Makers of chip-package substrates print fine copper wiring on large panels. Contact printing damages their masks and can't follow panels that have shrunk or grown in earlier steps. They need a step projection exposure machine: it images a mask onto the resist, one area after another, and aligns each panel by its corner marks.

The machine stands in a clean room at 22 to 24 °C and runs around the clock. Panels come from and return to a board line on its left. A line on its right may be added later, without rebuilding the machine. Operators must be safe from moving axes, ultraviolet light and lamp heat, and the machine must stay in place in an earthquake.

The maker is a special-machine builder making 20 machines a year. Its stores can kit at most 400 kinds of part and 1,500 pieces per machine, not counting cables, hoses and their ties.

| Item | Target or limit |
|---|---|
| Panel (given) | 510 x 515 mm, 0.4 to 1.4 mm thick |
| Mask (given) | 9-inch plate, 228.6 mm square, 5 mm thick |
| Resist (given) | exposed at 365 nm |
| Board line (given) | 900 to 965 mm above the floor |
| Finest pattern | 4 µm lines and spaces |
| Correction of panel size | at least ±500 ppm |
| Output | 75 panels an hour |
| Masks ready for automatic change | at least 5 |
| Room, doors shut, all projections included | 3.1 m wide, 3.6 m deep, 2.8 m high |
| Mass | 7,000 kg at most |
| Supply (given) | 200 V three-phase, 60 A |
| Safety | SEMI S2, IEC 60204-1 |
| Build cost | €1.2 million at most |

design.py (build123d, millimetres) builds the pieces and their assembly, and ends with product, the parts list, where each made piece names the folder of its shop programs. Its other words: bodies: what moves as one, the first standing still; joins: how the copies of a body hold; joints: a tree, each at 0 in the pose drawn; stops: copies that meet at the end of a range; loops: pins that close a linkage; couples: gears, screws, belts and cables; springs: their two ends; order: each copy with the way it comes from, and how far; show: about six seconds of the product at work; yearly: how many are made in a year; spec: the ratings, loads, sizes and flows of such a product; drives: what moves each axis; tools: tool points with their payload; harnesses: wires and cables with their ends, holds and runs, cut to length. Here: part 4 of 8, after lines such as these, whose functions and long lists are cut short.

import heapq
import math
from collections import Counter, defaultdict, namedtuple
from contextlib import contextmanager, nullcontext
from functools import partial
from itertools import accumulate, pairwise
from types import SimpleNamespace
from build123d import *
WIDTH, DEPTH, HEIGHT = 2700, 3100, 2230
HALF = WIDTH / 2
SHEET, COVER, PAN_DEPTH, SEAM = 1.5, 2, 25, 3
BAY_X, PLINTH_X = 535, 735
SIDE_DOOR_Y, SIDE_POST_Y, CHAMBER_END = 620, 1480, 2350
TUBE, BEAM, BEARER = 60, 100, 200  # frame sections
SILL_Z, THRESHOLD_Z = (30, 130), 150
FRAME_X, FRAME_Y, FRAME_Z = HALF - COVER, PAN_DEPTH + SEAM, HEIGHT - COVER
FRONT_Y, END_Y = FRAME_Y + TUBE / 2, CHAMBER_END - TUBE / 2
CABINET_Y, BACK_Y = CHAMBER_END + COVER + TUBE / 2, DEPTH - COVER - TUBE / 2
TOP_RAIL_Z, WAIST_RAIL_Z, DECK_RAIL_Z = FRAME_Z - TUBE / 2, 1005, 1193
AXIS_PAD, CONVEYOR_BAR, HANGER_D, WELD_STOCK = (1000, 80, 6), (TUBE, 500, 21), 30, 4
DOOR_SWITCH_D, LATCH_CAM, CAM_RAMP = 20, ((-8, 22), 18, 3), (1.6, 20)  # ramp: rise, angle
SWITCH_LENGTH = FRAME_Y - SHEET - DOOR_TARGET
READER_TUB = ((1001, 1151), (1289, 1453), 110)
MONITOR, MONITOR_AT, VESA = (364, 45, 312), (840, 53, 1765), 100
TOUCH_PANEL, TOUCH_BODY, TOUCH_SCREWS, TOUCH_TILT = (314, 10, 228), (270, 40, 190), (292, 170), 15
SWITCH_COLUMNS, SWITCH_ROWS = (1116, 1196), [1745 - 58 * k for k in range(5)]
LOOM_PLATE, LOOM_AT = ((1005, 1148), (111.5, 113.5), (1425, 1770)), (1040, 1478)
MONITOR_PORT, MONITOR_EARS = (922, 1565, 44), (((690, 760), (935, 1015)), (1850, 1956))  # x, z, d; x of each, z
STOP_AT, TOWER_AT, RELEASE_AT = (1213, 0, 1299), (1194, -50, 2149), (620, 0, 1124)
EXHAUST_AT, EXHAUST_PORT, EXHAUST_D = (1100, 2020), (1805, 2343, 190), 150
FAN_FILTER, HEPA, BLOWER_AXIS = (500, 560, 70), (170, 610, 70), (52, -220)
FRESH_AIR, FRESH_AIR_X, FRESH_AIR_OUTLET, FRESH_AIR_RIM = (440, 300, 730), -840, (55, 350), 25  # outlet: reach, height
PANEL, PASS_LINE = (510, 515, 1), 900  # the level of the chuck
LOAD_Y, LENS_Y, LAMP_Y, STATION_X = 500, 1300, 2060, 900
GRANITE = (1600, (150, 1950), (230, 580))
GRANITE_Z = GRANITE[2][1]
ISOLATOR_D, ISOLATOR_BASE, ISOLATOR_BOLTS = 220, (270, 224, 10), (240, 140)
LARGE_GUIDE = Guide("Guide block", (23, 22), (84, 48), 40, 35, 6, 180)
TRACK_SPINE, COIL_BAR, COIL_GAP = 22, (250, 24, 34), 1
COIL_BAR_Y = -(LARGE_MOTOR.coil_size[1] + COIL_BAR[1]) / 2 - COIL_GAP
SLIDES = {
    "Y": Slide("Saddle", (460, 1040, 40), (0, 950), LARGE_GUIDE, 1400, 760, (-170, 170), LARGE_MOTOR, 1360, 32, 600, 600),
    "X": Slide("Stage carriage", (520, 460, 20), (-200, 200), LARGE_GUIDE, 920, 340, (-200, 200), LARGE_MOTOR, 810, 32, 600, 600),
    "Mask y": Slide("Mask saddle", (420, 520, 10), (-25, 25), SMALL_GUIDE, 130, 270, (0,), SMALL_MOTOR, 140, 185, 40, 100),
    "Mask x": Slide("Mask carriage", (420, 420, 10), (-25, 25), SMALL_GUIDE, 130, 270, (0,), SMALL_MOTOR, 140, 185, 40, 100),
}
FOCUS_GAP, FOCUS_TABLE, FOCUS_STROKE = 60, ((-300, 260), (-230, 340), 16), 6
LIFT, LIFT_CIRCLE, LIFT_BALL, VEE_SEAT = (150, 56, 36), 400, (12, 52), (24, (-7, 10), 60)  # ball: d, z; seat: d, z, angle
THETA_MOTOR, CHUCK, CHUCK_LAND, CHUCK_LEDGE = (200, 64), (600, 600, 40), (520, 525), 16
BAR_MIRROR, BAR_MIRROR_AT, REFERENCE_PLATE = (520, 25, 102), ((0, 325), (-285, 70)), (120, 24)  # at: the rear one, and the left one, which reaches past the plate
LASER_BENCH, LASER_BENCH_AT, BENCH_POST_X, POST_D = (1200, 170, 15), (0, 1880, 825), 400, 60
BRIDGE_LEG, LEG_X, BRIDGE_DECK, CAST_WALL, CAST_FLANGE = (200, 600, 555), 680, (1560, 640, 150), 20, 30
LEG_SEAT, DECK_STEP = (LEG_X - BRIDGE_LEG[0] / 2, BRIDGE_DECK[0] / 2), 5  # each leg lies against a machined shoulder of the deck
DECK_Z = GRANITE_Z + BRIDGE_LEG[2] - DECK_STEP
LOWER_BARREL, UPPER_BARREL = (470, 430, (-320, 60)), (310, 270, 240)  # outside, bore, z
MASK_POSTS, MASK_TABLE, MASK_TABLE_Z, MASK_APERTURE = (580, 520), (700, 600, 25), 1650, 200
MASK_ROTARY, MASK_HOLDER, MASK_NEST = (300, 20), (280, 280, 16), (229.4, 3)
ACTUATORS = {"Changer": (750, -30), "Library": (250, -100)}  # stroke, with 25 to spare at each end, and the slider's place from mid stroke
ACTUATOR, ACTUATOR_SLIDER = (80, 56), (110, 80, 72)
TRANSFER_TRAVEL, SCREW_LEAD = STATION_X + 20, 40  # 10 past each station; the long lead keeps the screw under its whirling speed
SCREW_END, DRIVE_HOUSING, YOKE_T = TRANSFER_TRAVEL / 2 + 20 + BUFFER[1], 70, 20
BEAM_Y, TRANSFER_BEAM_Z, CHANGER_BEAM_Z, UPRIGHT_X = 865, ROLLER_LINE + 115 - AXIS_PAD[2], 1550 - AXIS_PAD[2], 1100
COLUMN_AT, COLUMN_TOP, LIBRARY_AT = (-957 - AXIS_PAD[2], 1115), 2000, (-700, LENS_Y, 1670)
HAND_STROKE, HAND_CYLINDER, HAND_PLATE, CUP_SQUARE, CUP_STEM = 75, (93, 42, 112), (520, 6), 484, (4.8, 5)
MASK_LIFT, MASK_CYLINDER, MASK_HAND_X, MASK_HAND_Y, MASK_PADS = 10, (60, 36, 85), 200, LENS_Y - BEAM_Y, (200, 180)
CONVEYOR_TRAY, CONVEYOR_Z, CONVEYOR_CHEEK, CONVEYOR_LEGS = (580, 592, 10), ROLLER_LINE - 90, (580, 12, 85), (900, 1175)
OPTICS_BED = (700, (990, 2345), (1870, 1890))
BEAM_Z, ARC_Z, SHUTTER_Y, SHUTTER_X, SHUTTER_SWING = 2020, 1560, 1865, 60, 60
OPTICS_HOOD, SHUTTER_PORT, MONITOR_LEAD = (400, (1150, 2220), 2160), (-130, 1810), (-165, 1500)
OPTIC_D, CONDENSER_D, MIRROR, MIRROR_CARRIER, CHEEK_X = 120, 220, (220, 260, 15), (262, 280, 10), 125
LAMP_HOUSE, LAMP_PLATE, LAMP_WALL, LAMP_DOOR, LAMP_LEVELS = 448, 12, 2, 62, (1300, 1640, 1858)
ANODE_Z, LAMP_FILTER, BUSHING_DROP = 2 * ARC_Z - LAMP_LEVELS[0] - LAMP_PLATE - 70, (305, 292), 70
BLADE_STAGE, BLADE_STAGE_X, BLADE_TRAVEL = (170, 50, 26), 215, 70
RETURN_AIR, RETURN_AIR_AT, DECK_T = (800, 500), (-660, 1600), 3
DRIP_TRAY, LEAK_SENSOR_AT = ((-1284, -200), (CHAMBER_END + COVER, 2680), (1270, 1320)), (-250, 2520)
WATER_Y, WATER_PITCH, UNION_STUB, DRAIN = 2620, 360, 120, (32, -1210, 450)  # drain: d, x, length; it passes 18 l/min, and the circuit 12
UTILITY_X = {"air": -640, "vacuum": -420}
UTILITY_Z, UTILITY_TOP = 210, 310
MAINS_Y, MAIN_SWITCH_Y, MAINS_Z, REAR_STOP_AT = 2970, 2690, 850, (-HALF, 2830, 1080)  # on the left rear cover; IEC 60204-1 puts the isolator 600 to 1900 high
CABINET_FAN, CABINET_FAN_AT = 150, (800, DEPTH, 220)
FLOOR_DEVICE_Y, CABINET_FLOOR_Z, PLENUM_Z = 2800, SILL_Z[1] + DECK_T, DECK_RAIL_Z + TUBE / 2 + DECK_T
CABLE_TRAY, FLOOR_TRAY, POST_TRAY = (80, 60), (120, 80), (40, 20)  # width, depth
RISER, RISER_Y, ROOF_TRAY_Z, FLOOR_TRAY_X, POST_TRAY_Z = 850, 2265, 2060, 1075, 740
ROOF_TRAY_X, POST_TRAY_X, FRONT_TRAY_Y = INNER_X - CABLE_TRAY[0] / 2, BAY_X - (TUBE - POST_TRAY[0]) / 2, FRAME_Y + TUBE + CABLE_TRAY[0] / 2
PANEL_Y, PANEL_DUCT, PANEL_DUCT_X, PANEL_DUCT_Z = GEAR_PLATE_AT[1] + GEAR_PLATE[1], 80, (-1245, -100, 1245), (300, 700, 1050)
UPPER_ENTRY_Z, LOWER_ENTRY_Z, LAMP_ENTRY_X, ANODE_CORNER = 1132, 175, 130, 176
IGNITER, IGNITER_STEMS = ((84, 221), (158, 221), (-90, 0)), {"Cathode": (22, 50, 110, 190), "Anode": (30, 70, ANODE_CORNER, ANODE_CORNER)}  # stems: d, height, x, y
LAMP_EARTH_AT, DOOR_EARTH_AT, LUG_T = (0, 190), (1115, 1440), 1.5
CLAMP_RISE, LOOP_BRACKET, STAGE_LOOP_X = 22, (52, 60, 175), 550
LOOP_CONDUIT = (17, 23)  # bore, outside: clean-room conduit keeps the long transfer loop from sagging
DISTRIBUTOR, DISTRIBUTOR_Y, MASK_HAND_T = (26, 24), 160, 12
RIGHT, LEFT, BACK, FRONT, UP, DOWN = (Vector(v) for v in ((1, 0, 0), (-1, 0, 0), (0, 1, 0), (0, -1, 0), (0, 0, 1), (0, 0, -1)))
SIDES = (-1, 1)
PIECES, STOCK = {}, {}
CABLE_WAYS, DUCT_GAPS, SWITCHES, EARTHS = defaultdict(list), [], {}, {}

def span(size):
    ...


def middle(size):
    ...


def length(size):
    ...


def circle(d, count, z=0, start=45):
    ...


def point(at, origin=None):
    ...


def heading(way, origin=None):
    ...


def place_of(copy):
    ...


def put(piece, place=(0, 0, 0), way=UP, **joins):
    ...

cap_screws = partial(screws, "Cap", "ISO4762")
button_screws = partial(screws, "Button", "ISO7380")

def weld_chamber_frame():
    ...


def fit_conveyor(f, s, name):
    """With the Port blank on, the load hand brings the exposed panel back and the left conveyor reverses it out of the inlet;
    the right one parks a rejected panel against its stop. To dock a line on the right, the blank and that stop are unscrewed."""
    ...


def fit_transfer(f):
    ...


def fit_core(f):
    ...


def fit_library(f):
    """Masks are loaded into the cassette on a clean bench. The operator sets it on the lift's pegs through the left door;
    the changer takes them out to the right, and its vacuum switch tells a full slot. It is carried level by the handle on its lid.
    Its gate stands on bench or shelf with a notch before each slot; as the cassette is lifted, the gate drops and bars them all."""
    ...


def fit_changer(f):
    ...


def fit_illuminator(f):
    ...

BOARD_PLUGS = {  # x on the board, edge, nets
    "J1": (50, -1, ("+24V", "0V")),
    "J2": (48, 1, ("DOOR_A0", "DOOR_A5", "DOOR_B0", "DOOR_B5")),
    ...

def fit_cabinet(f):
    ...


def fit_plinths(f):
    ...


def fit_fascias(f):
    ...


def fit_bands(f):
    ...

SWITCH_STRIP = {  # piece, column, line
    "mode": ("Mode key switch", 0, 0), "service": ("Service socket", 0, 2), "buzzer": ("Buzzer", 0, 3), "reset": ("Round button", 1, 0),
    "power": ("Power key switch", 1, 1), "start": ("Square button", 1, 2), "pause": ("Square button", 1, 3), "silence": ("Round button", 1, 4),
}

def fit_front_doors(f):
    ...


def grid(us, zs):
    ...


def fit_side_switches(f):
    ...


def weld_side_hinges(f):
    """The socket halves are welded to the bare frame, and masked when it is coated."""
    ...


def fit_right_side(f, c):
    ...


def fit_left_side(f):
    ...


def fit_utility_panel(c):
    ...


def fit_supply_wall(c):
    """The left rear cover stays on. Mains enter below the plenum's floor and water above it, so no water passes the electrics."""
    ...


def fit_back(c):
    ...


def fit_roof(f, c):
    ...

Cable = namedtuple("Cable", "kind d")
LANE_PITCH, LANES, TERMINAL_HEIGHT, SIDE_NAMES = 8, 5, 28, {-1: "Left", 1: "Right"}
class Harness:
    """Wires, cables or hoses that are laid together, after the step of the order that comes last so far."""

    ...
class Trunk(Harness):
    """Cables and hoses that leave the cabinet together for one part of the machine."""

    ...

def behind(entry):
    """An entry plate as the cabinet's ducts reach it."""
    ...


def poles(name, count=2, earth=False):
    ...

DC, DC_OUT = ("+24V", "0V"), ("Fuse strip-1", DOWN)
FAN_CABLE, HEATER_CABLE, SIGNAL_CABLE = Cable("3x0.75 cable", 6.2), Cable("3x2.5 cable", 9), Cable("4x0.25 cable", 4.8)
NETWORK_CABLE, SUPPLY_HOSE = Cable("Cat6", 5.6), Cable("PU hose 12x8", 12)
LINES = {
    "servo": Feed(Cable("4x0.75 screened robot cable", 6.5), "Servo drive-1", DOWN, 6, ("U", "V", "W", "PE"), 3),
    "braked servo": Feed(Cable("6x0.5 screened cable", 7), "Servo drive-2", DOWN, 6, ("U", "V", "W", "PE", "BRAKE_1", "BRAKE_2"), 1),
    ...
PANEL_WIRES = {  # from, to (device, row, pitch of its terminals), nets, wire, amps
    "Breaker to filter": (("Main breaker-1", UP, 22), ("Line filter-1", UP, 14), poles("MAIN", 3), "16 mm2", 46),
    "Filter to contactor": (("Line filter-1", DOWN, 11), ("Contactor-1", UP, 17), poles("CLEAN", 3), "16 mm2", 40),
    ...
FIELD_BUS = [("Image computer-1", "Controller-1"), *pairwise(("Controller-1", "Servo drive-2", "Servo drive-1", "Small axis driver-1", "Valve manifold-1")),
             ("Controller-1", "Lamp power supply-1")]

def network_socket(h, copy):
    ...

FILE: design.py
def wire_panel():
    for name, (*devices, nets, size, amps) in PANEL_WIRES.items():
        h = Harness(name)
        a, b = (h.terminal(copy, out, len(nets), *pitch) for copy, out, *pitch in devices)
        h.lay(a, "panel", b)
        h.connect(a, b, nets, size, amps)
    for name, ref, device in (("Board supply", "J1", DC_OUT), ("Guard contacts", "J4", ("Safety relay-1", DOWN)),
                              ("Shutter enable", "J5", ("Small axis driver-1", UP)), ("Signal outputs", "J6", ("Controller-1", DOWN))):
        h, nets = Harness(name), BOARD_PLUGS[ref][2]
        a, b = h.board_plug(ref), h.terminal(*device, len(nets))
        h.lay(a, "panel", b)
        h.connect(a, b, nets, "0.5 mm2", 0.5)
    for k, devices in enumerate(FIELD_BUS, 1):
        h = Harness(f"Field bus {k}")
        a, b = (network_socket(h, copy) for copy in devices)
        h.lay(a, "panel", b)
        h.carry(a, b, NETWORK_CABLE)
    for name, copy, socket, cable, nets, amps in (("Lamp supply feed", "Lamp power supply-1", (4, 10), Cable("4x4 cable", 11.5), poles("LAMP", 3, True), 17),
                                                  ("Computer feed", "Image computer-1", (1, 28, "C13"), FAN_CABLE, poles("COMPUTER", 2, True), 1.5)):
        h = Harness(name)
        a, b = h.terminal("Terminal strip-1", UP, len(nets), 7), h.terminal(copy, FRONT, *socket)
        h.lay(a, "panel", b)
        h.carry(a, b, cable, nets, amps)


def wire_mains():
    x, z, floor = 76 - FRAME_X, MAINS_Z, CABINET_FLOOR_Z
    h = Harness("Site cable")
    site, gland = h.end("Mains gland-1", "open", (-HALF - 30, MAINS_Y, z), RIGHT), h.hold("gland", (-HALF - 8, MAINS_Y, z), RIGHT, by="Mains gland-1")
    inlet = h.end("Main switch-1", "ferrule", (x, MAIN_SWITCH_Y + 20, z), RIGHT, row=UP, pitch=17)
    h.hang(site, gland)
    h.hang(gland, (x + 180, MAINS_Y, z), (x + 180, inlet.at.Y, z), inlet, slack=-45)
    h.carry(site, inlet, Cable("4x16 cable", 20.6), poles("SITE", 3, True), 46)
    h, y = Harness("Mains"), MAIN_SWITCH_Y - 20
    outlet = h.end("Main switch-1", "ferrule", (x, y, z), RIGHT, row=UP, pitch=17)
    clips = [h.clip("Left rear cover-1", (-FRAME_X, y, level), RIGHT, DOWN, 18) for level in (z - 280, z - 420)]
    breaker, earth = h.terminal("Main breaker-1", DOWN, 3, 22), h.terminal("Earth block-1", DOWN, pitch=12)
    h.dress(outlet, (x + 80, y, z), (x + 80, y, z - 110), clips[0].at + UP * 70, clips[0])
    h.dress(clips[0], clips[1])
    tie = h.tie("Cabinet floor-1", (-1170, 2560, floor), UP, FRONT, 18)
    h.dress(clips[1], clips[1].at + DOWN * 90, (tie.at.X, y, tie.at.Z + 70), (tie.at.X, y - 50, tie.at.Z), tie)
    riser = tie._replace(lead=[(tie.at.X, PANEL_Y + TERMINAL_HEIGHT, tie.at.Z)])
    h.lay(riser, "panel", breaker)
    h.lay(riser, "panel", earth)
    h.connect(outlet, breaker, poles("INLET", 3), "16 mm2", 46)
    h.connect(outlet, earth, ["PE"], "16 mm2", 0, (4, 1))
    h, at = Harness("Rear stop"), Vector(point((0, 0, -42), place_of("Emergency stop-2")))
    a, b = h.terminal("Safety relay-1", UP, 4), h.end("Emergency stop-2", "screw", at, RIGHT, pitch=4.5)
    clip = h.clip("Plenum floor-1", (at.X + 110, at.Y - 170, PLENUM_Z - DECK_T), DOWN, BACK, SIGNAL_CABLE.d)
    h.lay(a, "panel", clip._replace(lead=[clip.at + FRONT * 50, (clip.at.X, PANEL_Y + PANEL_DUCT + 40, PANEL_DUCT_Z[2])]))
    h.sweep(clip, b)
    h.carry(a, b, SIGNAL_CABLE, ("STOP_A2", "STOP_A3", "STOP_B2", "STOP_B3"), 0.05)
    for name, stud in (("Chamber earth", "Earth stud-1"), ("Cabinet earth", "Earth stud-2")):
        h, at = Harness(name), place_of(stud).position + UP * 10
        a = h.terminal("Earth block-1", UP, pitch=12)
        if at.Y < CHAMBER_END:
            b = h.end(stud, "ring M6", at, RIGHT, at + RIGHT * 60, at + (60, 0, 90), (-FLOOR_TRAY_X, at.Y, at.Z + 90), row=UP)
            h.lay(h.leave_cabinet(a, "Left lower entry", 6), ("floor", -1), b)
        else:
            b = h.end(stud, "ring M6", at, BACK, at + BACK * 70, row=UP)
            h.lay(a, "panel", b)
        h.connect(a, b, ["PE"], "10 mm2", 0)

    h, (x, _, z) = Harness("Cabinet fan"), CABINET_FAN_AT
    a, b = h.terminal(*DC_OUT, 2), h.end("Cabinet fan-1", "lead", (x + 62, DEPTH - 60, z - 64), FRONT)
    ties = [h.tie("Cabinet floor-1", (x + 62, v, floor), UP, FRONT, 4) for v in (2560, 2900)]
    h.lay(a, "panel", ties[0]._replace(lead=[ties[0].at + FRONT * 100]))
    h.dress(ties[0], ties[1])
    h.dress(ties[1], ties[1].at + BACK * 40, b.at + FRONT * 40, b)
    h.connect(a, b, DC, "0.5 mm2", 0.9)


def wire_air_side():
    """Blowers, fan filter units, trim heater and its temperature probe."""
    coil_x, coil_y = RETURN_AIR_AT[0] + RETURN_AIR[0] / 2 + 25, CABINET_Y + 55
    loads = []
    for s, copy in zip(SIDES, ("Supply blower-1", "Supply blower-2")):
        at = Vector(point((170, *BLOWER_AXIS), place_of(copy)))
        lead = [at + LEFT * s * 80, *[(-130, at.Y + 20, at.Z)] * (s > 0), (-130, coil_y, at.Z - 30 * (s > 0)), (-45, coil_y, at.Z - 90)]
        loads.append((copy, (at, LEFT * s, *lead), "Plenum entry", "plenum", FAN_CABLE, "FAN", 1.9))
    loads.append(("Air coil-1", ((coil_x, coil_y, 1700), RIGHT), "Plenum entry", "plenum", HEATER_CABLE, "HEATER", 10))
    for copy, u, v, out in (("Fan filter unit-1", -FAN_FILTER[0] / 2, 0, LEFT), ("Fan filter unit-2", -205, -FAN_FILTER[1] / 2, FRONT)):
        at = place_of(copy).position + (u, v, -FAN_FILTER[2] / 2)
        over = (-ROOF_TRAY_X, at.Y, at.Z) if out.X else (at.X, FRONT_TRAY_Y, at.Z)
        loads.append((copy, (at, out, over), "Left upper entry", "roof", FAN_CABLE, "FAN", 0.5))
    for copy, place, entry, way, cable, branch, amps in loads:
        h = Harness(copy.replace("-", " "))
        a, b = h.terminal("Terminal strip-1", UP, 3, 7), h.end(copy, "lead", *place)
        start = h.leave_cabinet(a, entry, cable.d)
        if "blower" in copy:
            h.hang(h.lay(start, way, h.tray_tie("Riser tray-3", 2, cable.d)), *b.lead[::-1], b, slack=10)
        elif way == "roof":
            start = h.lay(start, way, h.tray_tie("Riser tray-1", 2, cable.d))
            h.lay(h.lay(start, way, h.tray_tie("Roof tray-1", 4 if copy.endswith("1") else 0, cable.d, -1)), way, b)
        else:
            h.lay(start, way, b)
        h.carry(a, b, cable, poles(branch, 2, True), amps)

    h = Harness("Air probe")
    a, b = h.terminal("Controller-1", UP, 4), h.end("Air coil-1", "M8 4", (coil_x, coil_y, 1840), RIGHT)
    h.lay(h.leave_cabinet(a, "Plenum entry", SIGNAL_CABLE.d), "plenum", b)
    h.carry(a, b, SIGNAL_CABLE, ("PROBE_1", "PROBE_2", "HEAT_ON", "0V"))

    h, line, at = Harness("Leak sensor"), LINES["sensor"], place_of("Leak sensor-1").position + UP * 14
    a, b = h.terminal(line.source, line.row, len(line.nets), line.pitch), h.end("Leak sensor-1", "lead", at, UP)
    entry = h.leave_cabinet(a, "Plenum entry", line.cable.d)
    h.hang(entry, (entry.at.X, entry.at.Y, at.Z + 60), (at.X + 60, at.Y + 25, at.Z + 60), at + UP * 45, b)
    h.carry(a, b, line.cable, (*DC, "LEAK"))

    h, (x, y), z = Harness("Exhaust blower"), EXHAUST_AT, HEIGHT + 130
    a, b = h.terminal("Terminal strip-1", UP, 3, 7), h.end("Exhaust blower-1", "lead", (x + 50, y, z), RIGHT)
    roof = h.entry("Roof entry", FAN_CABLE.d)
    h.lay(h.leave_cabinet(a, "Right upper entry", FAN_CABLE.d), "roof", roof)
    h.hang(roof, (roof.at.X, roof.at.Y, z), b.at + RIGHT * 80, b)
    h.carry(a, b, FAN_CABLE, poles("EXHAUST", 2, True), 2.2)


def wire_lamp():
    floor = LAMP_LEVELS[0]
    for s, name in zip(SIDES, IGNITER_STEMS):
        h = Harness(f"{name} lead")
        entry = h.entry("Lamp entry", 12.2)
        a = h.end("Lamp power supply-1", "screw", (LAMP_ENTRY_X + s * 20, FLOOR_DEVICE_Y - 190, LOWER_ENTRY_Z), FRONT)
        b = h.end("Igniter-1", "screw", (LAMP_ENTRY_X + s * 15, CHAMBER_END - 55, floor + IGNITER[2][0]), DOWN)
        h.dress(a, a.at + FRONT * 60, entry.at + BACK * 80, entry)
        h.lay(entry, "lamp", b)
        h.connect(a, b, [f"{name.upper()}_DC"], "50 mm2 silicone", 100)
    cathode, anode = (Vector(x, LAMP_Y + y, floor + high) for _, high, x, y in IGNITER_STEMS.values())
    h, out = Harness("Cathode link"), Vector(cathode.X, cathode.Y - LAMP_Y).normalized()
    a = h.end("Igniter-1", "screw", cathode + DOWN * 12 - out * IGNITER_STEMS["Cathode"][0] / 2, -out, after="Lamp adjuster-1")
    b = h.end("Lamp adjuster-1", "screw", Vector(0, LAMP_Y, floor + LAMP_PLATE + 56) + out * 22, out, after="Lamp adjuster-1")
    h.dress(a, b)
    h.connect(a, b, ["CATHODE"], "50 mm2 silicone", 100)
    h = Harness("Ignition lead")
    a = h.end("Igniter-1", "lead", anode, UP, after="Igniter-1")
    b = h.end("Anode bushing-1", "screw", (anode.X, anode.Y, LAMP_LEVELS[1] + LAMP_PLATE - BUSHING_DROP), DOWN, after="Anode bushing-1")
    h.hang(a, b)
    h.carry(a, b, Cable("1x50 silicone high-voltage cable, 50 kV", 20), ["ANODE"], 100)

    h, at = Harness("Lamp house earth"), Vector(0, LAMP_Y, floor) + LAMP_EARTH_AT
    a, b = h.terminal("Earth block-1", UP, pitch=12), h.end(EARTHS["lamp house"], "ring M5", at, RIGHT, at + (55, 0, -12), at + (55, 0, -120), at + (55, 75, -120), row=DOWN)
    h.lay(h.leave_cabinet(a, "Lamp entry", 5), "lamp", b)
    h.connect(a, b, ["PE"], "6 mm2", 0)

    h = Trunk("Lamp interlocks")
    ends = h.load("guard", SWITCHES["Lamp house door"], (0, 0, SWITCH_LENGTH), UP), h.load("switch", "Airflow switch-1", (0, 0, 30), UP)
    mount = h.clip("Riser tray-4", (LAMP_ENTRY_X + 26, CHAMBER_END - SHEET, 900), FRONT, UP, h.across())
    h.lay(h.leave("Lamp entry"), "lamp", mount._replace(lead=[mount.at + DOWN * 70, mount.at + (0, -20, -220)]))
    clip = h.clip("Lamp air filter-1", (70, LAMP_Y + LAMP_FILTER[0] / 2, floor - 230), BACK, UP, h.across())
    h.sweep(mount, clip)
    for end in ends:
        h.hang(clip, clip.at + (0, 8, 50), ((clip.at.X + 3 * end.at.X) / 4, clip.at.Y + 20, floor - 125), end.at + DOWN * 55, end)

def wire_door_loop(s):
    """The door switches of one side, in series on two channels."""
    side, ref = ("left", "J2") if s < 0 else ("right", "J3")
    h, post, out, back = Harness(f"{side.capitalize()} door loop"), ("post", s), RIGHT * s, FRAME_Y + TUBE + POST_TRAY[1] + 10
    h.lanes[post], switches = Vector(), []

    def switch(name, way, *lead):
        at = Vector(point((0, 0, 14), place_of(SWITCHES[name]))) + way * DOOR_SWITCH_D / 2
        switches.append(h.end(SWITCHES[name], "lead", at, way, *(at + leg for leg in accumulate(lead)), pitch=2))
        return switches[-1]

    plug = h.board_plug(ref)
    entry = h.leave_cabinet(plug, f"{side.capitalize()} upper entry", SIGNAL_CABLE.d)
    side_doors = ("Upper middle cover", "Rear side door", "Front side door") if s > 0 else ("Library door",)
    trunk = cores = h.strip(*h.in_lane("roof", tuple(place_of(SWITCHES[side_doors[0]]).position + BACK * 160)))
    h.lay(entry, "roof", cores)
    h.carry(plug, cores, SIGNAL_CABLE, BOARD_PLUGS[ref][2], 0.05)
    for name in side_doors:
        end = switch(name, -out, -out * 76)
        h.lay(trunk, "roof", trunk := h.fork("roof", tuple(end.at + BACK * 60)))
        h.lay(trunk, "roof", end)
    trunk = h.lay(trunk, "roof", h.tray_tie("Roof tray-1", 0, 4, -1)) if s < 0 else trunk
    h.lay(trunk, "roof", trunk := h.fork("roof", (s * (BAY_X + 80), FRONT_TRAY_Y, ROOF_TRAY_Z)))
    h.lay(trunk, "roof", switch(f"Upper middle {side} door", DOWN, DOWN * 40, BACK * (FRONT_TRAY_Y - 14)))
    trunk = trunk._replace(lead=[(s * POST_TRAY_X, trunk.at.Y, z) for z in (trunk.at.Z, ROOF_TRAY_Z - 20)])
    round_post = out * 16, BACK * (back - 14), -out * 53 + UP * 20, UP * 30 + FRONT * 20
    end = switch("Console door" if s > 0 else "Upper left door", out, *round_post)
    h.lay(trunk, post, trunk := h.fork(post, tuple(end.at + UP * 90)))
    h.lay(trunk, post, end)
    end, under = switch(f"Lower middle {side} door", DOWN), WAIST_RAIL_Z - TUBE / 2 - 2.8
    h.lay(trunk, post, trunk := h.fork(post, (s * POST_TRAY_X, back, under + 110)))
    clips = [h.hold("clip", (s * x, FRONT_Y, under), out, by="tape", on="Middle rail-1") for x in (440, 170)]  # adhesive cable clips
    h.dress(trunk, trunk.at + DOWN * 30, (s * POST_TRAY_X, back, under + 40), (s * 485, back, under - 10), (s * 485, FRONT_Y, under - 3), clips[0])
    h.dress(clips[0], clips[1])
    h.dress(clips[1], (end.at.X + s * 25, FRONT_Y, under), (end.at.X, FRONT_Y - 15, under - 12), (end.at.X, end.at.Y, under - 12), end)
    h.lay(trunk, post, switch(f"Lower {side} door", out, *round_post))
    first = int(BOARD_PLUGS[ref][2][0].removeprefix("DOOR_A"))
    for k, (a, b) in enumerate(pairwise([cores, *switches, cores])):
        for channel, pin in (("A", 1), ("B", 3)):
            h.connect(a, b, [f"DOOR_{channel}{first + k}"], "0.25 mm2", 0.05, (pin + (a is not cores), pin + (b is cores)))


def wire_console():
    h, d, (x, z), face = Harness("Console"), 17, LOOM_AT, LOOM_PLATE[1][1]
    entry, drop = h.entry("Right upper entry", d), h.entry("Console entry", d)
    h.lanes["roof"] = UP * 2 * LANE_PITCH
    h.lay(entry, "roof", drop)
    first, second = (h.tie("Loom plate-1", (u, face, z), BACK, LEFT, d) for u in (x + 92, x + 50))
    h.hang(drop, drop.at + DOWN * 480, (drop.at.X, first.at.Y, z - 30), first.at + RIGHT * 50, first, slack=70, cover="spiral")
    h.hang(first, second)

    def from_cabinet(node):
        h.lay(node, "panel", behind(entry))
        return node

    port_x, port_z, _ = MONITOR_PORT
    y, monitor_y, monitor_z, touch = second.at.Y, MONITOR_AT[1] - 10, MONITOR_AT[2] - 110, place_of("Touch panel-1")
    video, screen_supply = (h.end("Monitor-1", by, (port_x + u, monitor_y, monitor_z), DOWN) for by, u in (("HDMI", -10), ("pluggable 5.08 2", 12)))
    touch_supply = h.end("Touch panel-1", "pluggable 5.08 2", point((TOUCH_BODY[0] / 2, 24, 70), touch), RIGHT, row=UP)
    h.hang(second, (960, y + 8, z + 20), (video.at.X, y + 15, port_z - 8), (video.at.X, monitor_y, port_z), video, slack=4)
    h.carry(from_cabinet(h.terminal("Image computer-1", FRONT, pitch=22, by="HDMI")), video, Cable("HDMI cable", 5.5))
    network = h.end("Touch panel-1", "RJ45", point((60, TOUCH_BODY[1], 0), touch), heading(BACK, touch))
    h.hang(second, (990, y + 8, z), (930, y + 45, 1380), network.at + Vector(heading(BACK, touch)) * 55, network)
    h.carry(from_cabinet(network_socket(h, "Controller-1")), network, NETWORK_CABLE)
    split = h.strip((x - 50, y, z), LEFT, body="console door")
    h.dress(second, split)
    h.dress(split, (x - 70, y, z), (screen_supply.at.X, y - 8, z), (screen_supply.at.X, y - 8, port_z), (screen_supply.at.X, monitor_y, port_z), screen_supply)
    h.dress(split, (x - 70, y, z), (x - 60, y - 20, touch_supply.at.Z + 20), touch_supply.at + RIGHT * 30, touch_supply)
    h.carry(from_cabinet(h.terminal(*DC_OUT, 4)), split, Cable("4x0.5 cable", 5.7), 2 * DC, 1.1)
    h.connect(split, screen_supply, DC, "0.5 mm2", 1.1)
    h.connect(split, touch_supply, DC, "0.5 mm2", 0.7, (3, 1))

    def rear_end(copy, by):
        return h.end(copy, by, point((0, 0, -42), place_of(copy)), BACK, pitch=4.5)

    socket = rear_end(SWITCHES["service"], "USB-A")
    h.hang(second, (x - 10, y + 8, z), (x - 10, y + 40, socket.at.Z - 40), socket.at + BACK * 60, socket)
    h.carry(from_cabinet(h.terminal("Image computer-1", FRONT, pitch=18, by="USB-A")), socket, Cable("USB cable", 4))
    stop_button = rear_end("Emergency stop-1", "screw")
    clips = [h.clip("Reader tub-1", (u, READER_TUB[2] + SHEET, v), BACK, way, SIGNAL_CABLE.d) for u, v, way in ((x - 10, 1380, DOWN), (1130, stop_button.at.Z + 10, RIGHT))]
    h.dress(second, (x - 10, y, z), (x - 10, y, z - 55), clips[0])
    h.dress(clips[0], (x - 10, clips[1].at.Y, clips[1].at.Z), clips[1])
    h.dress(clips[1], (stop_button.at.X, clips[1].at.Y, stop_button.at.Z), stop_button)
    h.carry(from_cabinet(h.terminal("Safety relay-1", UP, 4)), stop_button, SIGNAL_CABLE, ("STOP_A1", "STOP_A2", "STOP_B1", "STOP_B2"), 0.05)
    keys = {name: ("INPUT_24V", f"{name.upper()}_KEY") for name in SWITCH_STRIP if name not in ("service", "buzzer")}
    cores = h.strip((x, y, z), LEFT, body="console door", row=tuple(UP), pitch=3)
    h.carry(from_cabinet(h.terminal("Controller-1", UP, 2 * len(keys))), cores, Cable("12x0.14 cable", 5.8), sum(keys.values(), ()), 0.02)
    ties = [h.tie("Loom plate-1", (x, face, level - 10), BACK, UP, size) for level, size in ((SWITCH_ROWS[4] + 12, 6.5), (SWITCH_ROWS[2] - 20, 7))]
    h.dress(second, cores)
    h.dress(cores, (x - 14, y, z), (x - 14, y, z + 14), ties[0].at + DOWN * 14, ties[0])
    h.dress(ties[0], ties[1])
    for k, (name, nets) in enumerate(keys.items()):
        end = rear_end(SWITCHES[name], "screw")
        tie = ties[end.at.Z > ties[1].at.Z]
        h.dress(tie, (x, tie.at.Y, max(end.at.Z, tie.at.Z + 20)), (end.at.X, tie.at.Y, end.at.Z), end)
        h.connect(cores, end, nets, "0.14 mm2", 0.02, (2 * k + 1, 1))
    buzzer = rear_end(SWITCHES["buzzer"], "screw")
    h.hang(second, (x, y + 8, z), (x, y + 30, buzzer.at.Z - 25), buzzer.at + BACK * 60, buzzer)
    h.carry(from_cabinet(h.board_plug("J8")), buzzer, Cable("2x0.14 cable", 3.5), BOARD_PLUGS["J8"][2], 0.05)
    earth = h.end(EARTHS["console"], "ring M6", point((0, 0, 10), place_of(EARTHS["console"])), LEFT, row=BACK)
    h.dress(second, (x + 20, y, z), (x + 20, earth.at.Y, earth.at.Z), earth)
    h.connect(from_cabinet(h.terminal("Earth block-1", UP, pitch=12)), earth, ["PE"], "2.5 mm2 flex", 0)

    h, (x, y, z) = Harness("Tower"), TOWER_AT
    plug, tower = h.board_plug("J7"), h.end("Tower body-1", "lead", (x, y, z - 10), DOWN, (x, y, z - 18), (x, FRONT_TRAY_Y - 16, z - 16), pitch=1.5)
    cable, cores = Cable("3x0.25 cable", 4.3), h.strip(*h.in_lane("roof", (ROOF_TRAY_X, FRONT_TRAY_Y + 200, ROOF_TRAY_Z)))
    h.lay(h.leave_cabinet(plug, "Right upper entry", cable.d), "roof", cores)
    h.lay(cores, "roof", tower)
    h.carry(plug, cores, cable, BOARD_PLUGS["J7"][2], 0.15)
    h.connect(cores, tower, BOARD_PLUGS["J7"][2], "0.25 mm2", 0.15)


def lay_supply_hoses():
    for k, (medium, x) in enumerate(UTILITY_X.items(), 1):
        h = Harness(f"{medium.capitalize()} hose")
        a = h.end(f"Bulkhead union-{k}", "fitting", (x, DEPTH - COVER - UNION_STUB, UTILITY_Z), FRONT)
        b = h.terminal("Air service unit-1" if medium == "air" else "Valve manifold-1", DOWN, pitch=24, by="fitting")
        tie = h.tie("Cabinet floor-1", (b.at.X, 2640, CABINET_FLOOR_Z), UP, FRONT, SUPPLY_HOSE.d)
        h.hang(a, a.at + FRONT * 100, tie.at + BACK * 100, tie)
        h.hang(tie, *((b.at.X, b.at.Y + v, tie.at.Z + w) for v, w in ((100, 0), (30, 30), (0, 100))), b)
        DUCT_GAPS.extend((b.at.X, PANEL_DUCT_Z[0], s) for s in SIDES)
        h.carry(a, b, SUPPLY_HOSE)
    h = Harness("Regulated air")
    a, b = (h.terminal(copy, DOWN, pitch=24, by="fitting") for copy in ("Air service unit-1", "Valve manifold-1"))
    h.hang(a, (a.at.X, a.at.Y, 360), (b.at.X, b.at.Y, 360), b)
    h.carry(a, b, SUPPLY_HOSE)
    for name, copy in (("Water in hose", "Water valve-1"), ("Water out hose", "Check valve-1")):
        h = Harness(name)
        a = h.end(copy, "fitting", place_of(copy).position + RIGHT * UNION_STUB, RIGHT)
        b = h.end("Air coil-1", "fitting", (RETURN_AIR_AT[0] - RETURN_AIR[0] / 2 - 12, CHAMBER_END + COVER + 140, a.at.Z), BACK)
        h.sweep(a._replace(way=RIGHT), b)
        h.carry(a, b, SUPPLY_HOSE)
    h, cable = Harness("Water valve"), LINES["pair"].cable
    a, b = h.terminal("Controller-1", DOWN, 2), h.end("Water valve-1", "lead", point((16, 45, UNION_STUB - 30), place_of("Water valve-1")), BACK)
    entry = h.leave_cabinet(a, "Plenum entry", cable.d)
    clips = [h.clip("Plenum floor-1", (x, DRIP_TRAY[1][1] + 50, PLENUM_Z), UP, LEFT, cable.d) for x in (-250, -550, -850, -1130)]
    h.hang(entry, entry.at + UP * 70, entry.at + (0, 110, 70), clips[0].at + (130, 0, 10), clips[0])
    h.hang(h.sweep(*clips), (b.at.X, clips[0].at.Y, PLENUM_Z + 25), (b.at.X, clips[0].at.Y, b.at.Z), b)
    h.carry(a, b, cable, ("WATER_ON", "0V"), 0.35)


def wire_stage():
    h, y = Trunk("Stage"), LOAD_Y
    saddle = h.load("servo", "Stage motor coil-1", (-COIL_BAR[0] / 2, COIL_BAR_Y, -12), LEFT), h.load("encoder", "Scale head-1", (-18, 0, -10), LEFT)
    carriage = h.load("servo", "Stage motor coil-2", (COIL_BAR[0] / 2, COIL_BAR_Y, -12), RIGHT), h.load("encoder", "Scale head-2", (18, 0, -10), RIGHT)
    theta = [h.load(kind, "Theta motor case-1", Vector(at) + UP * 7, Vector(at).normalized()) for kind, at in zip(("servo", "encoder"), circle(THETA_MOTOR[0], 36, start=-10))]
    leads = ((50, -LIFT[1] / 2, 14), FRONT), ((LIFT[0] / 2, 0, 14), RIGHT), ((50, LIFT[1] / 2, 14), BACK)
    lifts = [h.load("stepper", f"Focus lift-{k}", *lead, after=f"Focus lift-{k}") for k, lead in enumerate(leads, 1)]
    image = h.load("sensor", "Reference plate-1", (REFERENCE_PLATE[0] / 2, 0, 3), RIGHT)
    outside = [h.load("hose", f"Vacuum fitting-{k}", (0, 0, 17), UP) for k in (1, 2)]
    pins = [h.load("hose", f"Pin cylinder-{k}", (19, 0, 22), RIGHT, after=f"Pin cylinder-{k}") for k in (1, 2)]
    d, upper, front = h.across(), h.across(*carriage, *theta, *lifts, image, *outside, *pins), y + FOCUS_TABLE[1][0] - CLAMP_RISE

    tie, side = h.along_floor(1, 5, room=3), h.clip("Granite base-1", (GRANITE[0] / 2, 700, 400), RIGHT, UP, d)
    h.hang(tie, tie.at + (0, -140, 30), tie.at + (-30, -290, 105), side.at + (15, 20, -130), side, slack=-10)
    fixed = h.clamp("Large loop clamp-3", BACK, d)
    h.hang(side, side.at + (12, 0, 170), (760, 700, fixed.at.Z + 28), (600, 720, fixed.at.Z + 8), fixed.at + FRONT * 70, fixed)
    bracket = h.tie("Loop bracket-1", place_of("Loop bracket-1").position + (30, 0, LOOP_BRACKET[2]), UP, FRONT, d)
    h.loop(fixed, bracket, length(SLIDES["Y"].travel))

    fixed, under = h.clamp("Carriage loop clamp-1", LEFT, upper), GRANITE_Z + LARGE_GUIDE.height
    fork = h.hold("fork", (400, front - 10, fixed.at.Z + 20), LEFT, d)
    h.hang(bracket, bracket.at + FRONT * 90, fork.at + (130, -5, 50), fork)
    clip = h.edge_tie("Saddle-1", (270, y - SLIDES["Y"].size[0] / 2, under + 4), FRONT, LEFT, h.across(*saddle), 2 * SLIDES["Y"].size[2])
    h.sweep(fork, clip)
    for end in saddle:
        h.hang(clip, clip.at + (-65, 0, -14), (end.at.X + 45, clip.at.Y + 15, end.at.Z), (end.at.X, clip.at.Y + 75, end.at.Z), end)
    moving = h.loop(h.sweep(fork, fixed), h.clamp("Carriage loop clamp-2", RIGHT, upper), length(SLIDES["X"].travel))

    table = h.edge_tie("Focus table-1", (FOCUS_TABLE[0][1], y - 150, moving.at.Z), RIGHT, BACK, upper, FOCUS_TABLE[2])
    h.hang(moving, moving.at + (60, -4, 0), table.at + (14, -70, 0), table)
    clip = h.tie("Stage carriage-1", (235, y - 55, place_of("Stage carriage-1").position.Z), DOWN, LEFT, h.across(*carriage), SLIDES["X"].size[2], after="Stage carriage-1")
    h.hang(table, table.at + (14, 60, -15), clip.at + (75, 0, 30), clip.at + (45, 0, -8), clip)
    for end in carriage:
        h.sweep(clip, end)
    for end in theta:
        h.hang(table, table.at + (6, 70, 10), end.at - end.way * 130, end)
    clip = h.tie("Stage carriage-1", (235, y + 30, place_of("Focus lift-1").position.Z), UP, LEFT, h.across(*lifts[:2]), SLIDES["X"].size[2], after="Focus lift-1")
    h.hang(table, table.at + (12, 90, -15), clip.at + (60, -20, 12), clip, slack=8)
    h.sweep(clip, lifts[0])
    h.hang(clip, clip.at + LEFT * 110, lifts[1].at + (120, 55, 0), lifts[1].at + RIGHT * 50, lifts[1])
    h.hang(table, table.at + (6, 90, -15), lifts[2].at + (40, 65, 15), lifts[2].at + BACK * 45, lifts[2], slack=8)
    clip = h.sweep(table, h.tie("Chuck-1", (280, y - 55, PASS_LINE - CHUCK[2]), DOWN, BACK, h.across(image, *outside, *pins), CHUCK_LEDGE), slack=18)
    rear = h.sweep(clip, h.clip("Chuck-1", (280, y + 140, PASS_LINE - CHUCK[2]), DOWN, BACK, h.across(image)))
    ledge = h.clip("Chuck-1", (270, image.at.Y, PASS_LINE - CHUCK[2] + CHUCK_LEDGE), UP, LEFT, h.across(image))
    h.sweep(h.hang(rear, rear.at + (10, 45, -6), (335, image.at.Y - 55, rear.at.Z + 4), (320, image.at.Y - 5, ledge.at.Z + 2), ledge), image)
    for end in outside:
        h.hang(clip, (295, end.at.Y, clip.at.Z - 20), (345, end.at.Y, clip.at.Z - 24), (345, end.at.Y, end.at.Z), end, slack=8)
    mounts = [h.clip("Chuck-1", (140, y + s * 120, PASS_LINE - CHUCK[2]), DOWN, Vector(-1, s).normalized(), h.across(end), after=f"Pin cylinder-{k}")
              for s, k, end in zip(SIDES, (1, 2), pins)]
    h.sweep(h.hang(clip, clip.at + (-15, 45, -4), clip.at + (-80, 30, -4), mounts[0].at + (30, 30, -2), mounts[0]), pins[0])
    h.sweep(clip, mounts[1], pins[1])


def wire_transfer():
    h, back = Trunk("Transfer motor"), BEAM_Y + BEAM / 2
    motor = [h.load(kind, "Servo case-1", (u, -35, -78), DOWN, "Servo drive-2") for kind, u in (("servo", -5), ("encoder", 5))]
    near, far = (h.load("sensor", f"Limit sensor-{k}", (6, 0, 6), RIGHT) for k in (1, 2))

    def on_beam(x, *ends):
        return h.clip("Transfer beam-1", (x, back, TRANSFER_BEAM_Z), BACK, RIGHT, h.across(*ends))

    tie, first = h.up_beams(2), on_beam(-850)
    h.hang(tie, tie.at + (0, 30, 110), tie.at + (60, 90, 200), first.at + (-90, 20, 0), first)
    for end in motor:
        h.sweep(first, end)
    for clip, end in ((h.sweep(first, second := on_beam(-580, near, far)), near), (h.sweep(second, *(on_beam(x, far) for x in (-260, 60, 380))), far)):
        h.hang(clip, clip.at + (50, 15, 0), end.at + (0, 28, -70), end.at + BACK * 28, end)

    h, hands = Trunk("Transfer hands"), {}
    for s, k in zip(SIDES, (1, 2)):
        ports = [h.load(kind, f"Hand cylinder-{k}", (u, HAND_CYLINDER[1] / 2, v), BACK) for kind, u, v in (("hose", -28, -15), ("hose", -28, -85), ("reeds", 28, -30))]
        hands[s] = *ports, h.load("large hose", f"Vacuum distributor-{k}", (0, -DISTRIBUTOR[0] / 2, DISTRIBUTOR[1] / 2), FRONT)
    tie, fixed = h.up_beams(5), h.clamp("Large loop clamp-2", RIGHT, LOOP_CONDUIT[1])
    clips = [h.clip("Changer beam-1", (x, BEAM_Y, CHANGER_BEAM_Z - BEAM / 2), DOWN, RIGHT, h.across() + 3) for x in (-760, -560, -360, -160)]
    h.hang(tie, tie.at + (0, 30, 110), tie.at + (70, 95, 200), clips[0].at + (-130, 15, -15), clips[0])
    moving = h.loop(h.sweep(*clips, fixed), h.clamp("Large loop clamp-1", LEFT, LOOP_CONDUIT[1]), TRANSFER_TRAVEL, cover=f"conduit {LOOP_CONDUIT[0]}")
    top = moving.at.Z - CLAMP_RISE
    for s, (*ports, vacuum) in hands.items():
        d = h.across(*hands[s])
        bar = h.tie("Transfer yoke-1", (s * 240, 795, top), UP, RIGHT * s, d, YOKE_T)
        arm = h.tie("Transfer yoke-1", (s * STATION_X / 2, LOAD_Y + 150, top - YOKE_T), DOWN, FRONT, d, YOKE_T)
        if s < 0:
            h.sweep(moving, bar)
        else:
            turn = h.tie("Transfer yoke-1", (0, 795, top), UP, RIGHT, d, YOKE_T)
            h.sweep(h.hang(moving, moving.at + (-110, 15, -5), turn.at + (-110, -15, 5), turn), bar)
        h.hang(bar, bar.at + (s * 75, -20, 2), arm.at + (-s * 70, 95, -4), arm.at + (0, 60, -6), arm)
        for end in ports:
            h.sweep(arm, end)
        h.hang(arm, arm.at + (0, -85, -15), vacuum.at + (0, -85, 10), vacuum, slack=35)


def lay_cup_hoses(k):
    """Four hoses, clipped flat on a hand plate."""
    plate, (stem, port_z), half = f"Hand plate-{k}", CUP_STEM, CUP_SQUARE / 2
    top, hose = place_of(plate).position + UP * HAND_PLATE[1], LINES["hose"].cable
    for n, (u, v) in enumerate(grid(SIDES, SIDES), 4 * k - 3):
        h, way = Harness(f"Cup hose {n}"), RIGHT * u if v > 0 else FRONT
        port = h.end(f"Vacuum distributor-{k}", "fitting", top + (u * DISTRIBUTOR[0] / 2, DISTRIBUTOR_Y + 5 * v, DISTRIBUTOR[1] / 2), RIGHT * u)
        cup = h.end(f"Suction cup-{n}", "fitting", top + (u * half, v * half, port_z) - way * stem / 2, -way)
        seats = [(u * 150, half)] if v > 0 else [(u * half, y) for y in (70, -90)]
        h.sweep(port, *(h.clip(plate, top + seat, UP, way, hose.d) for seat in seats), cup)
        h.carry(port, cup, hose)


def wire_changer():
    h, top, front = Trunk("Changer"), CHANGER_BEAM_Z + BEAM / 2, BEAM_Y - BEAM / 2
    motor = [h.load(kind, "Changer actuator-1", (-ACTUATORS["Changer"][0] / 2 - 250, v, ACTUATOR[1] / 2), LEFT, "Servo drive-2") for kind, v in (("servo", -9), ("encoder", 9))]
    ports = [h.load(kind, "Mask cylinder-1", (-MASK_CYLINDER[0] / 2, 0, z), LEFT) for kind, z in (("hose", 20), ("reeds", 45), ("hose", 70))]
    vacuum = h.load("hose", "Vacuum fitting-4", (0, 0, 17), UP)
    tie, clip, d = h.up_beams(6), h.clip("Changer beam-1", (-930, BEAM_Y, top), UP, RIGHT, h.across()), h.across(*ports, vacuum)
    h.hang(tie, tie.at + (0, 15, 200), tie.at + (20, -10, 275), clip.at + (-70, 0, 15), clip)
    for end in motor:
        h.sweep(clip, end)
    clips = [h.clip("Changer beam-1", (x, front, top - 64), FRONT, RIGHT, d) for x in (-620, -370)]
    h.hang(clip, clip.at + (80, -25, 8), clip.at + (160, -75, 0), clips[0].at + (-60, -6, 0), clips[0])
    moving = h.loop(h.sweep(*clips, h.clamp("Changer loop clamp-2", RIGHT, d)), h.clamp("Changer loop clamp-1", LEFT, d), ACTUATORS["Changer"][0])
    for end in (*ports, vacuum):
        h.hang(moving, (end.at.X - 45, moving.at.Y, moving.at.Z), end.at + LEFT * 45, end)

    h, (x, y) = Trunk("Library"), COLUMN_AT
    motor = [h.load(kind, "Library actuator-1", (-ACTUATORS["Library"][0] / 2 - 250, v, ACTUATOR[1] / 2), LEFT, "Servo drive-2") for kind, v in (("braked servo", -9), ("encoder", 9))]
    clips = [h.clip("Library column-1", (x, y + BEAM / 2, z), BACK, UP, h.across()) for z in (450, 790, 1130)]
    tie = h.along_floor(-1, 7.15)
    h.hang(tie, tie.at + (0, -90, 25), tie.at + (30, -200, 110), clips[0].at + (0, 15, -110), clips[0])
    h.sweep(*clips)
    for end in motor:
        h.hang(clips[-1], clips[-1].at + (30, 12, 70), end.at + (0, 55, -95), end.at + DOWN * 50, end)


def wire_floor_side(s):
    """Conveyor, isolators and the measuring instruments of one side."""
    h, k, out, x = Trunk(f"{SIDE_NAMES[s]} conveyor"), (s + 3) // 2, RIGHT * s, s * (CONVEYOR_LEGS[0] + TUBE / 2)
    motor, sensor = h.load("pair", f"Gear motor case-{k}", (0, -27, 64), FRONT), h.load("sensor", f"Panel sensor-{k}", (s * 6, 0, 20), out)
    clips = [h.clip(f"Conveyor leg-{2 * k - 1}", (x, LOAD_Y, z), out, UP, h.across()) for z in (380, 640)]
    tie = h.along_floor(s, 2)
    h.hang(tie, tie.at + (0, -90, 25), tie.at + (-s * 30, -170, 110), clips[0].at + (s * 8, 0, -90), clips[0])
    h.hang(h.sweep(*clips), sensor.at + (s * 70, -20, -90), sensor.at + out * 70, sensor)
    bar = h.clip(f"Conveyor bar-{2 * k - 1}", (s * CONVEYOR_LEGS[0], LOAD_Y - 220, CONVEYOR_Z - CONVEYOR_BAR[2]), DOWN, FRONT, h.across(motor))
    h.hang(clips[1], clips[1].at + (0, -15, 80), bar.at + (0, 90, -5), bar)
    h.hang(bar, (bar.at.X, motor.at.Y, bar.at.Z), (motor.at.X, motor.at.Y, bar.at.Z), motor)

    h = Trunk(f"{SIDE_NAMES[s]} isolator hoses")
    ends = [h.load("large hose", f"Air isolator-{k + n}", (s * ISOLATOR_D / 2, 0, 24), out) for n in (2, 0)]
    rear = h.along_floor(s, 9.85)
    front = h.lay(rear, ("floor", s), h.tray_tie(f"Floor tray-{k}", 3, h.across(ends[1]), -1))
    for tie, end, bearer in zip((rear, front), ends, ("Bearer-2", "Bearer-1")):
        clip = h.clip(bearer, (s * 840, end.at.Y + 20, SILL_Z[1]), UP, -out, h.across(end))
        h.hang(tie, tie.at + (0, -90, 25), tie.at + (-s * 50, -200, 105), clip.at + (s * 90, 45 if tie is front else 0, 30), clip)
        h.sweep(clip, end)

    h, back = Trunk(f"{SIDE_NAMES[s]} instruments"), LENS_Y + BRIDGE_LEG[1] / 2
    cameras = [h.load("camera", f"Alignment camera-{2 * k - n}", (s * 24, 0, 38), out, by="RJ45") for n in (0, 1)]
    front = cameras[1:]
    if s < 0:
        others = [h.load("data", "Interferometer-2", (0, -25, 22), FRONT), h.load("data", "Interferometer-3", (-25, 0, 22), LEFT)]
        front.append(h.load("sensor", "Focus sensor-1", (-20, 0, 20), LEFT))
    else:
        others = [h.load("data", "Interferometer-1", (25, 0, 22), RIGHT), h.load("supply", "Laser head-1", (180, 0, 60), RIGHT)]
    tie, side = h.along_floor(s, 10.15), h.clip("Granite base-1", (s * GRANITE[0] / 2, 1670, 450), out, UP, h.across())
    h.hang(tie, tie.at + (0, -100, 25), tie.at + (-s * 50, -230, 115), side.at + (s * 12, 10, -130), side)
    low, high = (h.clip(f"Bridge leg-{k}", (s * u, back, z), BACK, UP, d) for u, z, d in ((700, 760, h.across()), (620, 1000, h.across(cameras[0], *front))))
    h.hang(side, side.at + (s * 8, 0, 170), low.at + (0, 15, -100), low)
    deck = h.clip("Bridge deck-1", (s * 470, back - 40, DECK_Z), DOWN, -out, h.across(cameras[0], *front))
    h.hang(h.sweep(low, high), high.at + (-s * 15, 12, 95), deck.at + (s * 75, 35, -8), deck)
    h.sweep(deck, cameras[0])
    last = h.sweep(deck, *(h.clip("Bridge deck-1", (s * 390, LENS_Y + v, DECK_Z), DOWN, FRONT, h.across(*front)) for v in (140, 5, -130)))
    h.sweep(last, cameras[1])
    if s < 0:
        h.sweep(last, *(h.clip("Bridge deck-1", (u, LENS_Y - 295, DECK_Z), DOWN, RIGHT, h.across(front[1])) for u in (-300, -140)), front[1])
        h.hang(low, low.at + (15, 10, 110), (others[0].at.X, back + 30, others[0].at.Z), others[0])
        leg_clips = [h.clip("Bridge leg-1", (-LEG_SEAT[0], LENS_Y + v, z), RIGHT, FRONT, h.across(others[1])) for v, z in ((220, 820), (-130, 790))]
        h.hang(low, low.at + (10, 20, 75), (leg_clips[0].at.X + 8, back + 50, leg_clips[0].at.Z + 10), leg_clips[0])
        h.sweep(*leg_clips, others[1])
    else:
        bench_clips = [h.clip("Laser bench-1", (u, LASER_BENCH_AT[1] - 65, LASER_BENCH_AT[2] + LASER_BENCH[2]), UP, LEFT, h.across(others[0])) for u in (520, 180)]
        h.hang(low, low.at + (0, 15, 100), bench_clips[0].at + (140, 0, 12), bench_clips[0])
        h.sweep(*bench_clips, others[0])
        h.sweep(low, others[1])


def wire_optics(s):
    """The masking blade of one side; on the left also the shutters, on the right the mask stage."""
    h, under = Trunk("Mask stage and right blade" if s > 0 else "Shutters and left blade"), OPTICS_BED[2][0]
    first = h.load("brushless", f"Blade stage-{2 - s}", (BLADE_STAGE[0] / 2, 0, -8), RIGHT)
    second = h.load("brushless", f"Blade stage-{3 - s}", (s * BLADE_STAGE[0] / 2, 0, -8), RIGHT * s)
    if s > 0:
        rim = Vector(circle(MASK_ROTARY[0], 1, start=60)[0])
        ends = [h.load("brushless", "Mask motor coil-1", (0, 20, -4.5), BACK), h.load("brushless", "Mask motor coil-2", (-20, 20, -4.5), BACK),
                h.load("brushless", "Mask rotary case-1", rim + UP * 8, rim.normalized()), h.load("hose", "Vacuum fitting-3", (0, 0, 17), UP)]
        shifter = h.load("brushless", "Lens shifter-1", (UPPER_BARREL[0] / 2, 0, 20), RIGHT)
    else:
        ends = [h.load("stepper", "Shutter motor-1", (-21, 0, -30), LEFT, by="JST XH 6", after="Shutter motor-1"),
                h.load("pair", "Shutter solenoid-1", (0, 21, -20), BACK, by="screw", after="Shutter solenoid-1")]
        monitor = h.load("sensor", "Dose monitor-1", (-11, 0, 16), LEFT, by="screw", after="Dose monitor-1")
        cut_out = h.load("contact", "Lamp thermostat-1", (8.5, 0, 11), RIGHT)
    edge, d = h.under_roof(s), h.across(*ends)
    h.hang(edge, edge.at + (0, -15, -65), (edge.at.X + s * 15, first.at.Y + 20, under - 40), first.at + RIGHT * s * 40, first)
    relief = h.tie("Optics bed-1", (s * 330, edge.at.Y + 160, under), DOWN, BACK, h.across(second), OPTICS_BED[2][1] - under)
    h.hang(edge, edge.at + (0, 15, -50), edge.at + (-s * 10, 65, -60), relief.at + (0, -45, -8), relief)
    h.hang(relief, relief.at + (-s * 10, 50, -5), (second.at.X + s * 10, relief.at.Y + 50, second.at.Z + 5), second.at + BACK * 90, second)
    if s > 0:
        tie = h.tie("Mask table-1", (325, LENS_Y + 280, MASK_TABLE_Z + MASK_TABLE[2]), UP, BACK, d, MASK_TABLE[2])
        h.sweep(edge, tie, slack=10)
        h.sweep(edge, h.clip("Mask table-1", (MASK_TABLE[0] / 2, LENS_Y + 90, MASK_TABLE_Z + MASK_TABLE[2] / 2), RIGHT, DOWN, h.across(shifter)), shifter, slack=6)
        _, wide, thick = SLIDES["Mask y"].size
        saddle = h.edge_tie("Mask saddle-1", place_of("Mask saddle-1").position + (-wide / 2, 140, thick / 2), LEFT, FRONT, h.across(ends[0]), thick)
        for end in (saddle, *ends[1:]):
            h.hang(tie, tie.at + BACK * 130, (end.at.X + 40 * (end is ends[2]), tie.at.Y + 130, end.at.Z), end)
        h.hang(saddle, saddle.at + (-12, -70, -8), ends[0].at + (-60, 0, -2), ends[0])
    else:
        clip, port = h.clip("Optics bed-1", (-240, 1660, under), DOWN, BACK, h.across(*ends, cut_out)), Vector(*SHUTTER_PORT, under)
        wall = h.clip("Shutter wall-1", (-100, SHUTTER_Y - 7.5, BEAM_Z - 30), LEFT, UP, d, after="Shutter wall-1")
        h.hang(edge, edge.at + (10, 20, -70), clip.at + (-15, -80, -25), clip)
        h.hang(clip, port + (-40, -80, -45), port + DOWN * 40, port + UP * 40, wall.at + (-5, -5, -40), wall)
        h.hang(wall, wall.at + (-10, 0, 75), ends[0].at + (-80, 0, 55), ends[0].at + LEFT * 70, ends[0])
        h.hang(wall, wall.at + (-5, 25, 115), ends[1].at + UP * 65, ends[1])
        h.sweep(clip, h.clip("Optics bed-1", (-265, 1790, under), DOWN, BACK, h.across(cut_out)), cut_out)
        port, cheek_x = Vector(*MONITOR_LEAD, under), -CHEEK_X - 6
        cheek = h.clip("Mirror cheek-1", (cheek_x, LENS_Y + 45, BEAM_Z - 60), LEFT, FRONT, h.across(monitor), after="Mirror cheek-1")
        h.hang(edge, edge.at + (20, 5, -55), port + (-40, 0, -45), port + DOWN * 15, port + UP * 45, cheek.at + (-15, 80, 0), cheek)
        h.hang(cheek, cheek.at + (-10, -45, 10), monitor.at + (-150, 0, -25), monitor.at + LEFT * 100, monitor, slack=10)


def wire_quick_stops():
    for k in (1, 2):
        h, nets = Harness(f"Quick stop {k}"), ("QUICK_STOP_A", "QUICK_STOP_B")
        a, b = h.terminal("Safety relay-1", DOWN, len(nets)), h.terminal(f"Servo drive-{k}", UP, len(nets))
        h.lay(a, "panel", b)
        h.connect(a, b, nets, "0.5 mm2", 0.05)


def wire_fresh_air():
    h, at = Harness("Fresh air unit"), place_of("Fresh air unit-1").position + (-FRESH_AIR[0] / 2, -40, -260)
    a, b = h.terminal("Terminal strip-1", UP, 3, 7), h.end("Fresh air unit-1", "lead", at, LEFT)
    tie = h.lay(h.leave_cabinet(a, "Left upper entry", FAN_CABLE.d), "roof", h.tray_tie("Riser tray-1", 2, FAN_CABLE.d))
    h.sweep(tie, b, slack=10)
    h.carry(a, b, FAN_CABLE, poles("EXHAUST", 2, True), 1.3)


def lay_wiring():
    wire_mains()
    wire_panel()
    wire_air_side()
    wire_lamp()
    wire_console()
    wire_stage()
    wire_transfer()
    wire_changer()
    for s in SIDES:
        lay_cup_hoses((s + 3) // 2)
        wire_door_loop(s)
        wire_floor_side(s)
        wire_optics(s)
    lay_supply_hoses()
    wire_quick_stops()
    wire_fresh_air()


# ---------------------------------------------------------------- the whole machine, in order
chamber = weld_chamber_frame()
weld_side_hinges(chamber)
fit_transfer(chamber)
fit_library(chamber)
fit_core(chamber)
fit_conveyor(chamber, -1, "load")
fit_conveyor(chamber, 1, "unload")
fit_changer(chamber)
fit_illuminator(chamber)
cabinet = fit_cabinet(chamber)
put("Door seal", (0, FRAME_Y, 0), FRONT, glue=[chamber.front_sill, *chamber.door_post.values()])  # stuck to every member of the front
fit_plinths(chamber)
fit_bands(chamber)
fit_fascias(chamber)
fit_front_doors(chamber)
fit_roof(chamber, cabinet)
fit_utility_panel(cabinet)
fit_supply_wall(cabinet)
fit_side_switches(chamber)
lay_wiring()
fit_right_side(chamber, cabinet)
fit_left_side(chamber)
fit_back(cabinet)


# ================================================================ features
CUT = Mode.SUBTRACT


def title(function):
    return function.__name__.removeprefix("make_").replace("_", " ").capitalize()


def made(material, finish, **more):
    def listed(function):
        PIECES[title(function)] = {"folder": function.__name__.removeprefix("make_"), "material": material, "finish": finish, **more}
        return function
    return listed


def bought(name, finish=None, grams=None, material=None, **more):
    def listed(function):
        known = {key: value for key, value in (("finish", finish), ("grams", grams), ("material", material)) if value}
        PIECES[title(function)] = {"bought": name, **known, **more}
        return function
    return listed


STEEL, ALUMINIUM, BLACK, GREY = "stainless steel", "aluminium", "black plastic", "#b9bcbe plastic"
frame_steel = made("mild steel S235", "#4a4d50 paint")
stainless = made("stainless steel 304", STEEL)
dark_stainless = made("stainless steel 304", "#3a3c3c paint")
galvanised = made("galvanised steel DX51D", "zinc steel")
aluminium = made("aluminium 6061-T6", ALUMINIUM)
black_aluminium = made("aluminium 6061-T6", "black anodised aluminium")
cast_iron = made("cast iron GJL-300", "#d5d3c8 paint")


def block(x, y, z, mode=Mode.ADD):
    with Locations((middle(x), middle(y), middle(z))):
        Box(length(x), length(y), length(z), mode=mode)


def rounded_block(x, y, z, radius, mode=Mode.ADD, axis=Axis.Z):
    """A block whose edges along the axis are rounded."""
    box = Solid.make_box(length(x), length(y), length(z), Plane((span(x)[0], span(y)[0], span(z)[0])))
    add(box.fillet(radius, box.edges().filter_by(axis)), mode=mode)


pocket = partial(rounded_block, mode=CUT)


def disc(d, z, x=0, y=0, mode=Mode.ADD):
    with Locations((x, y, middle(z))):
        Cylinder(d / 2, length(z), mode=mode)


def disc_x(d, x, y=0, z=0, mode=Mode.ADD):
    with Locations((middle(x), y, z)):
        Cylinder(d / 2, length(x), rotation=(0, 90, 0), mode=mode)


def disc_y(d, y, x=0, z=0, mode=Mode.ADD):
    with Locations((x, middle(y), z)):
        Cylinder(d / 2, length(y), rotation=(90, 0, 0), mode=mode)
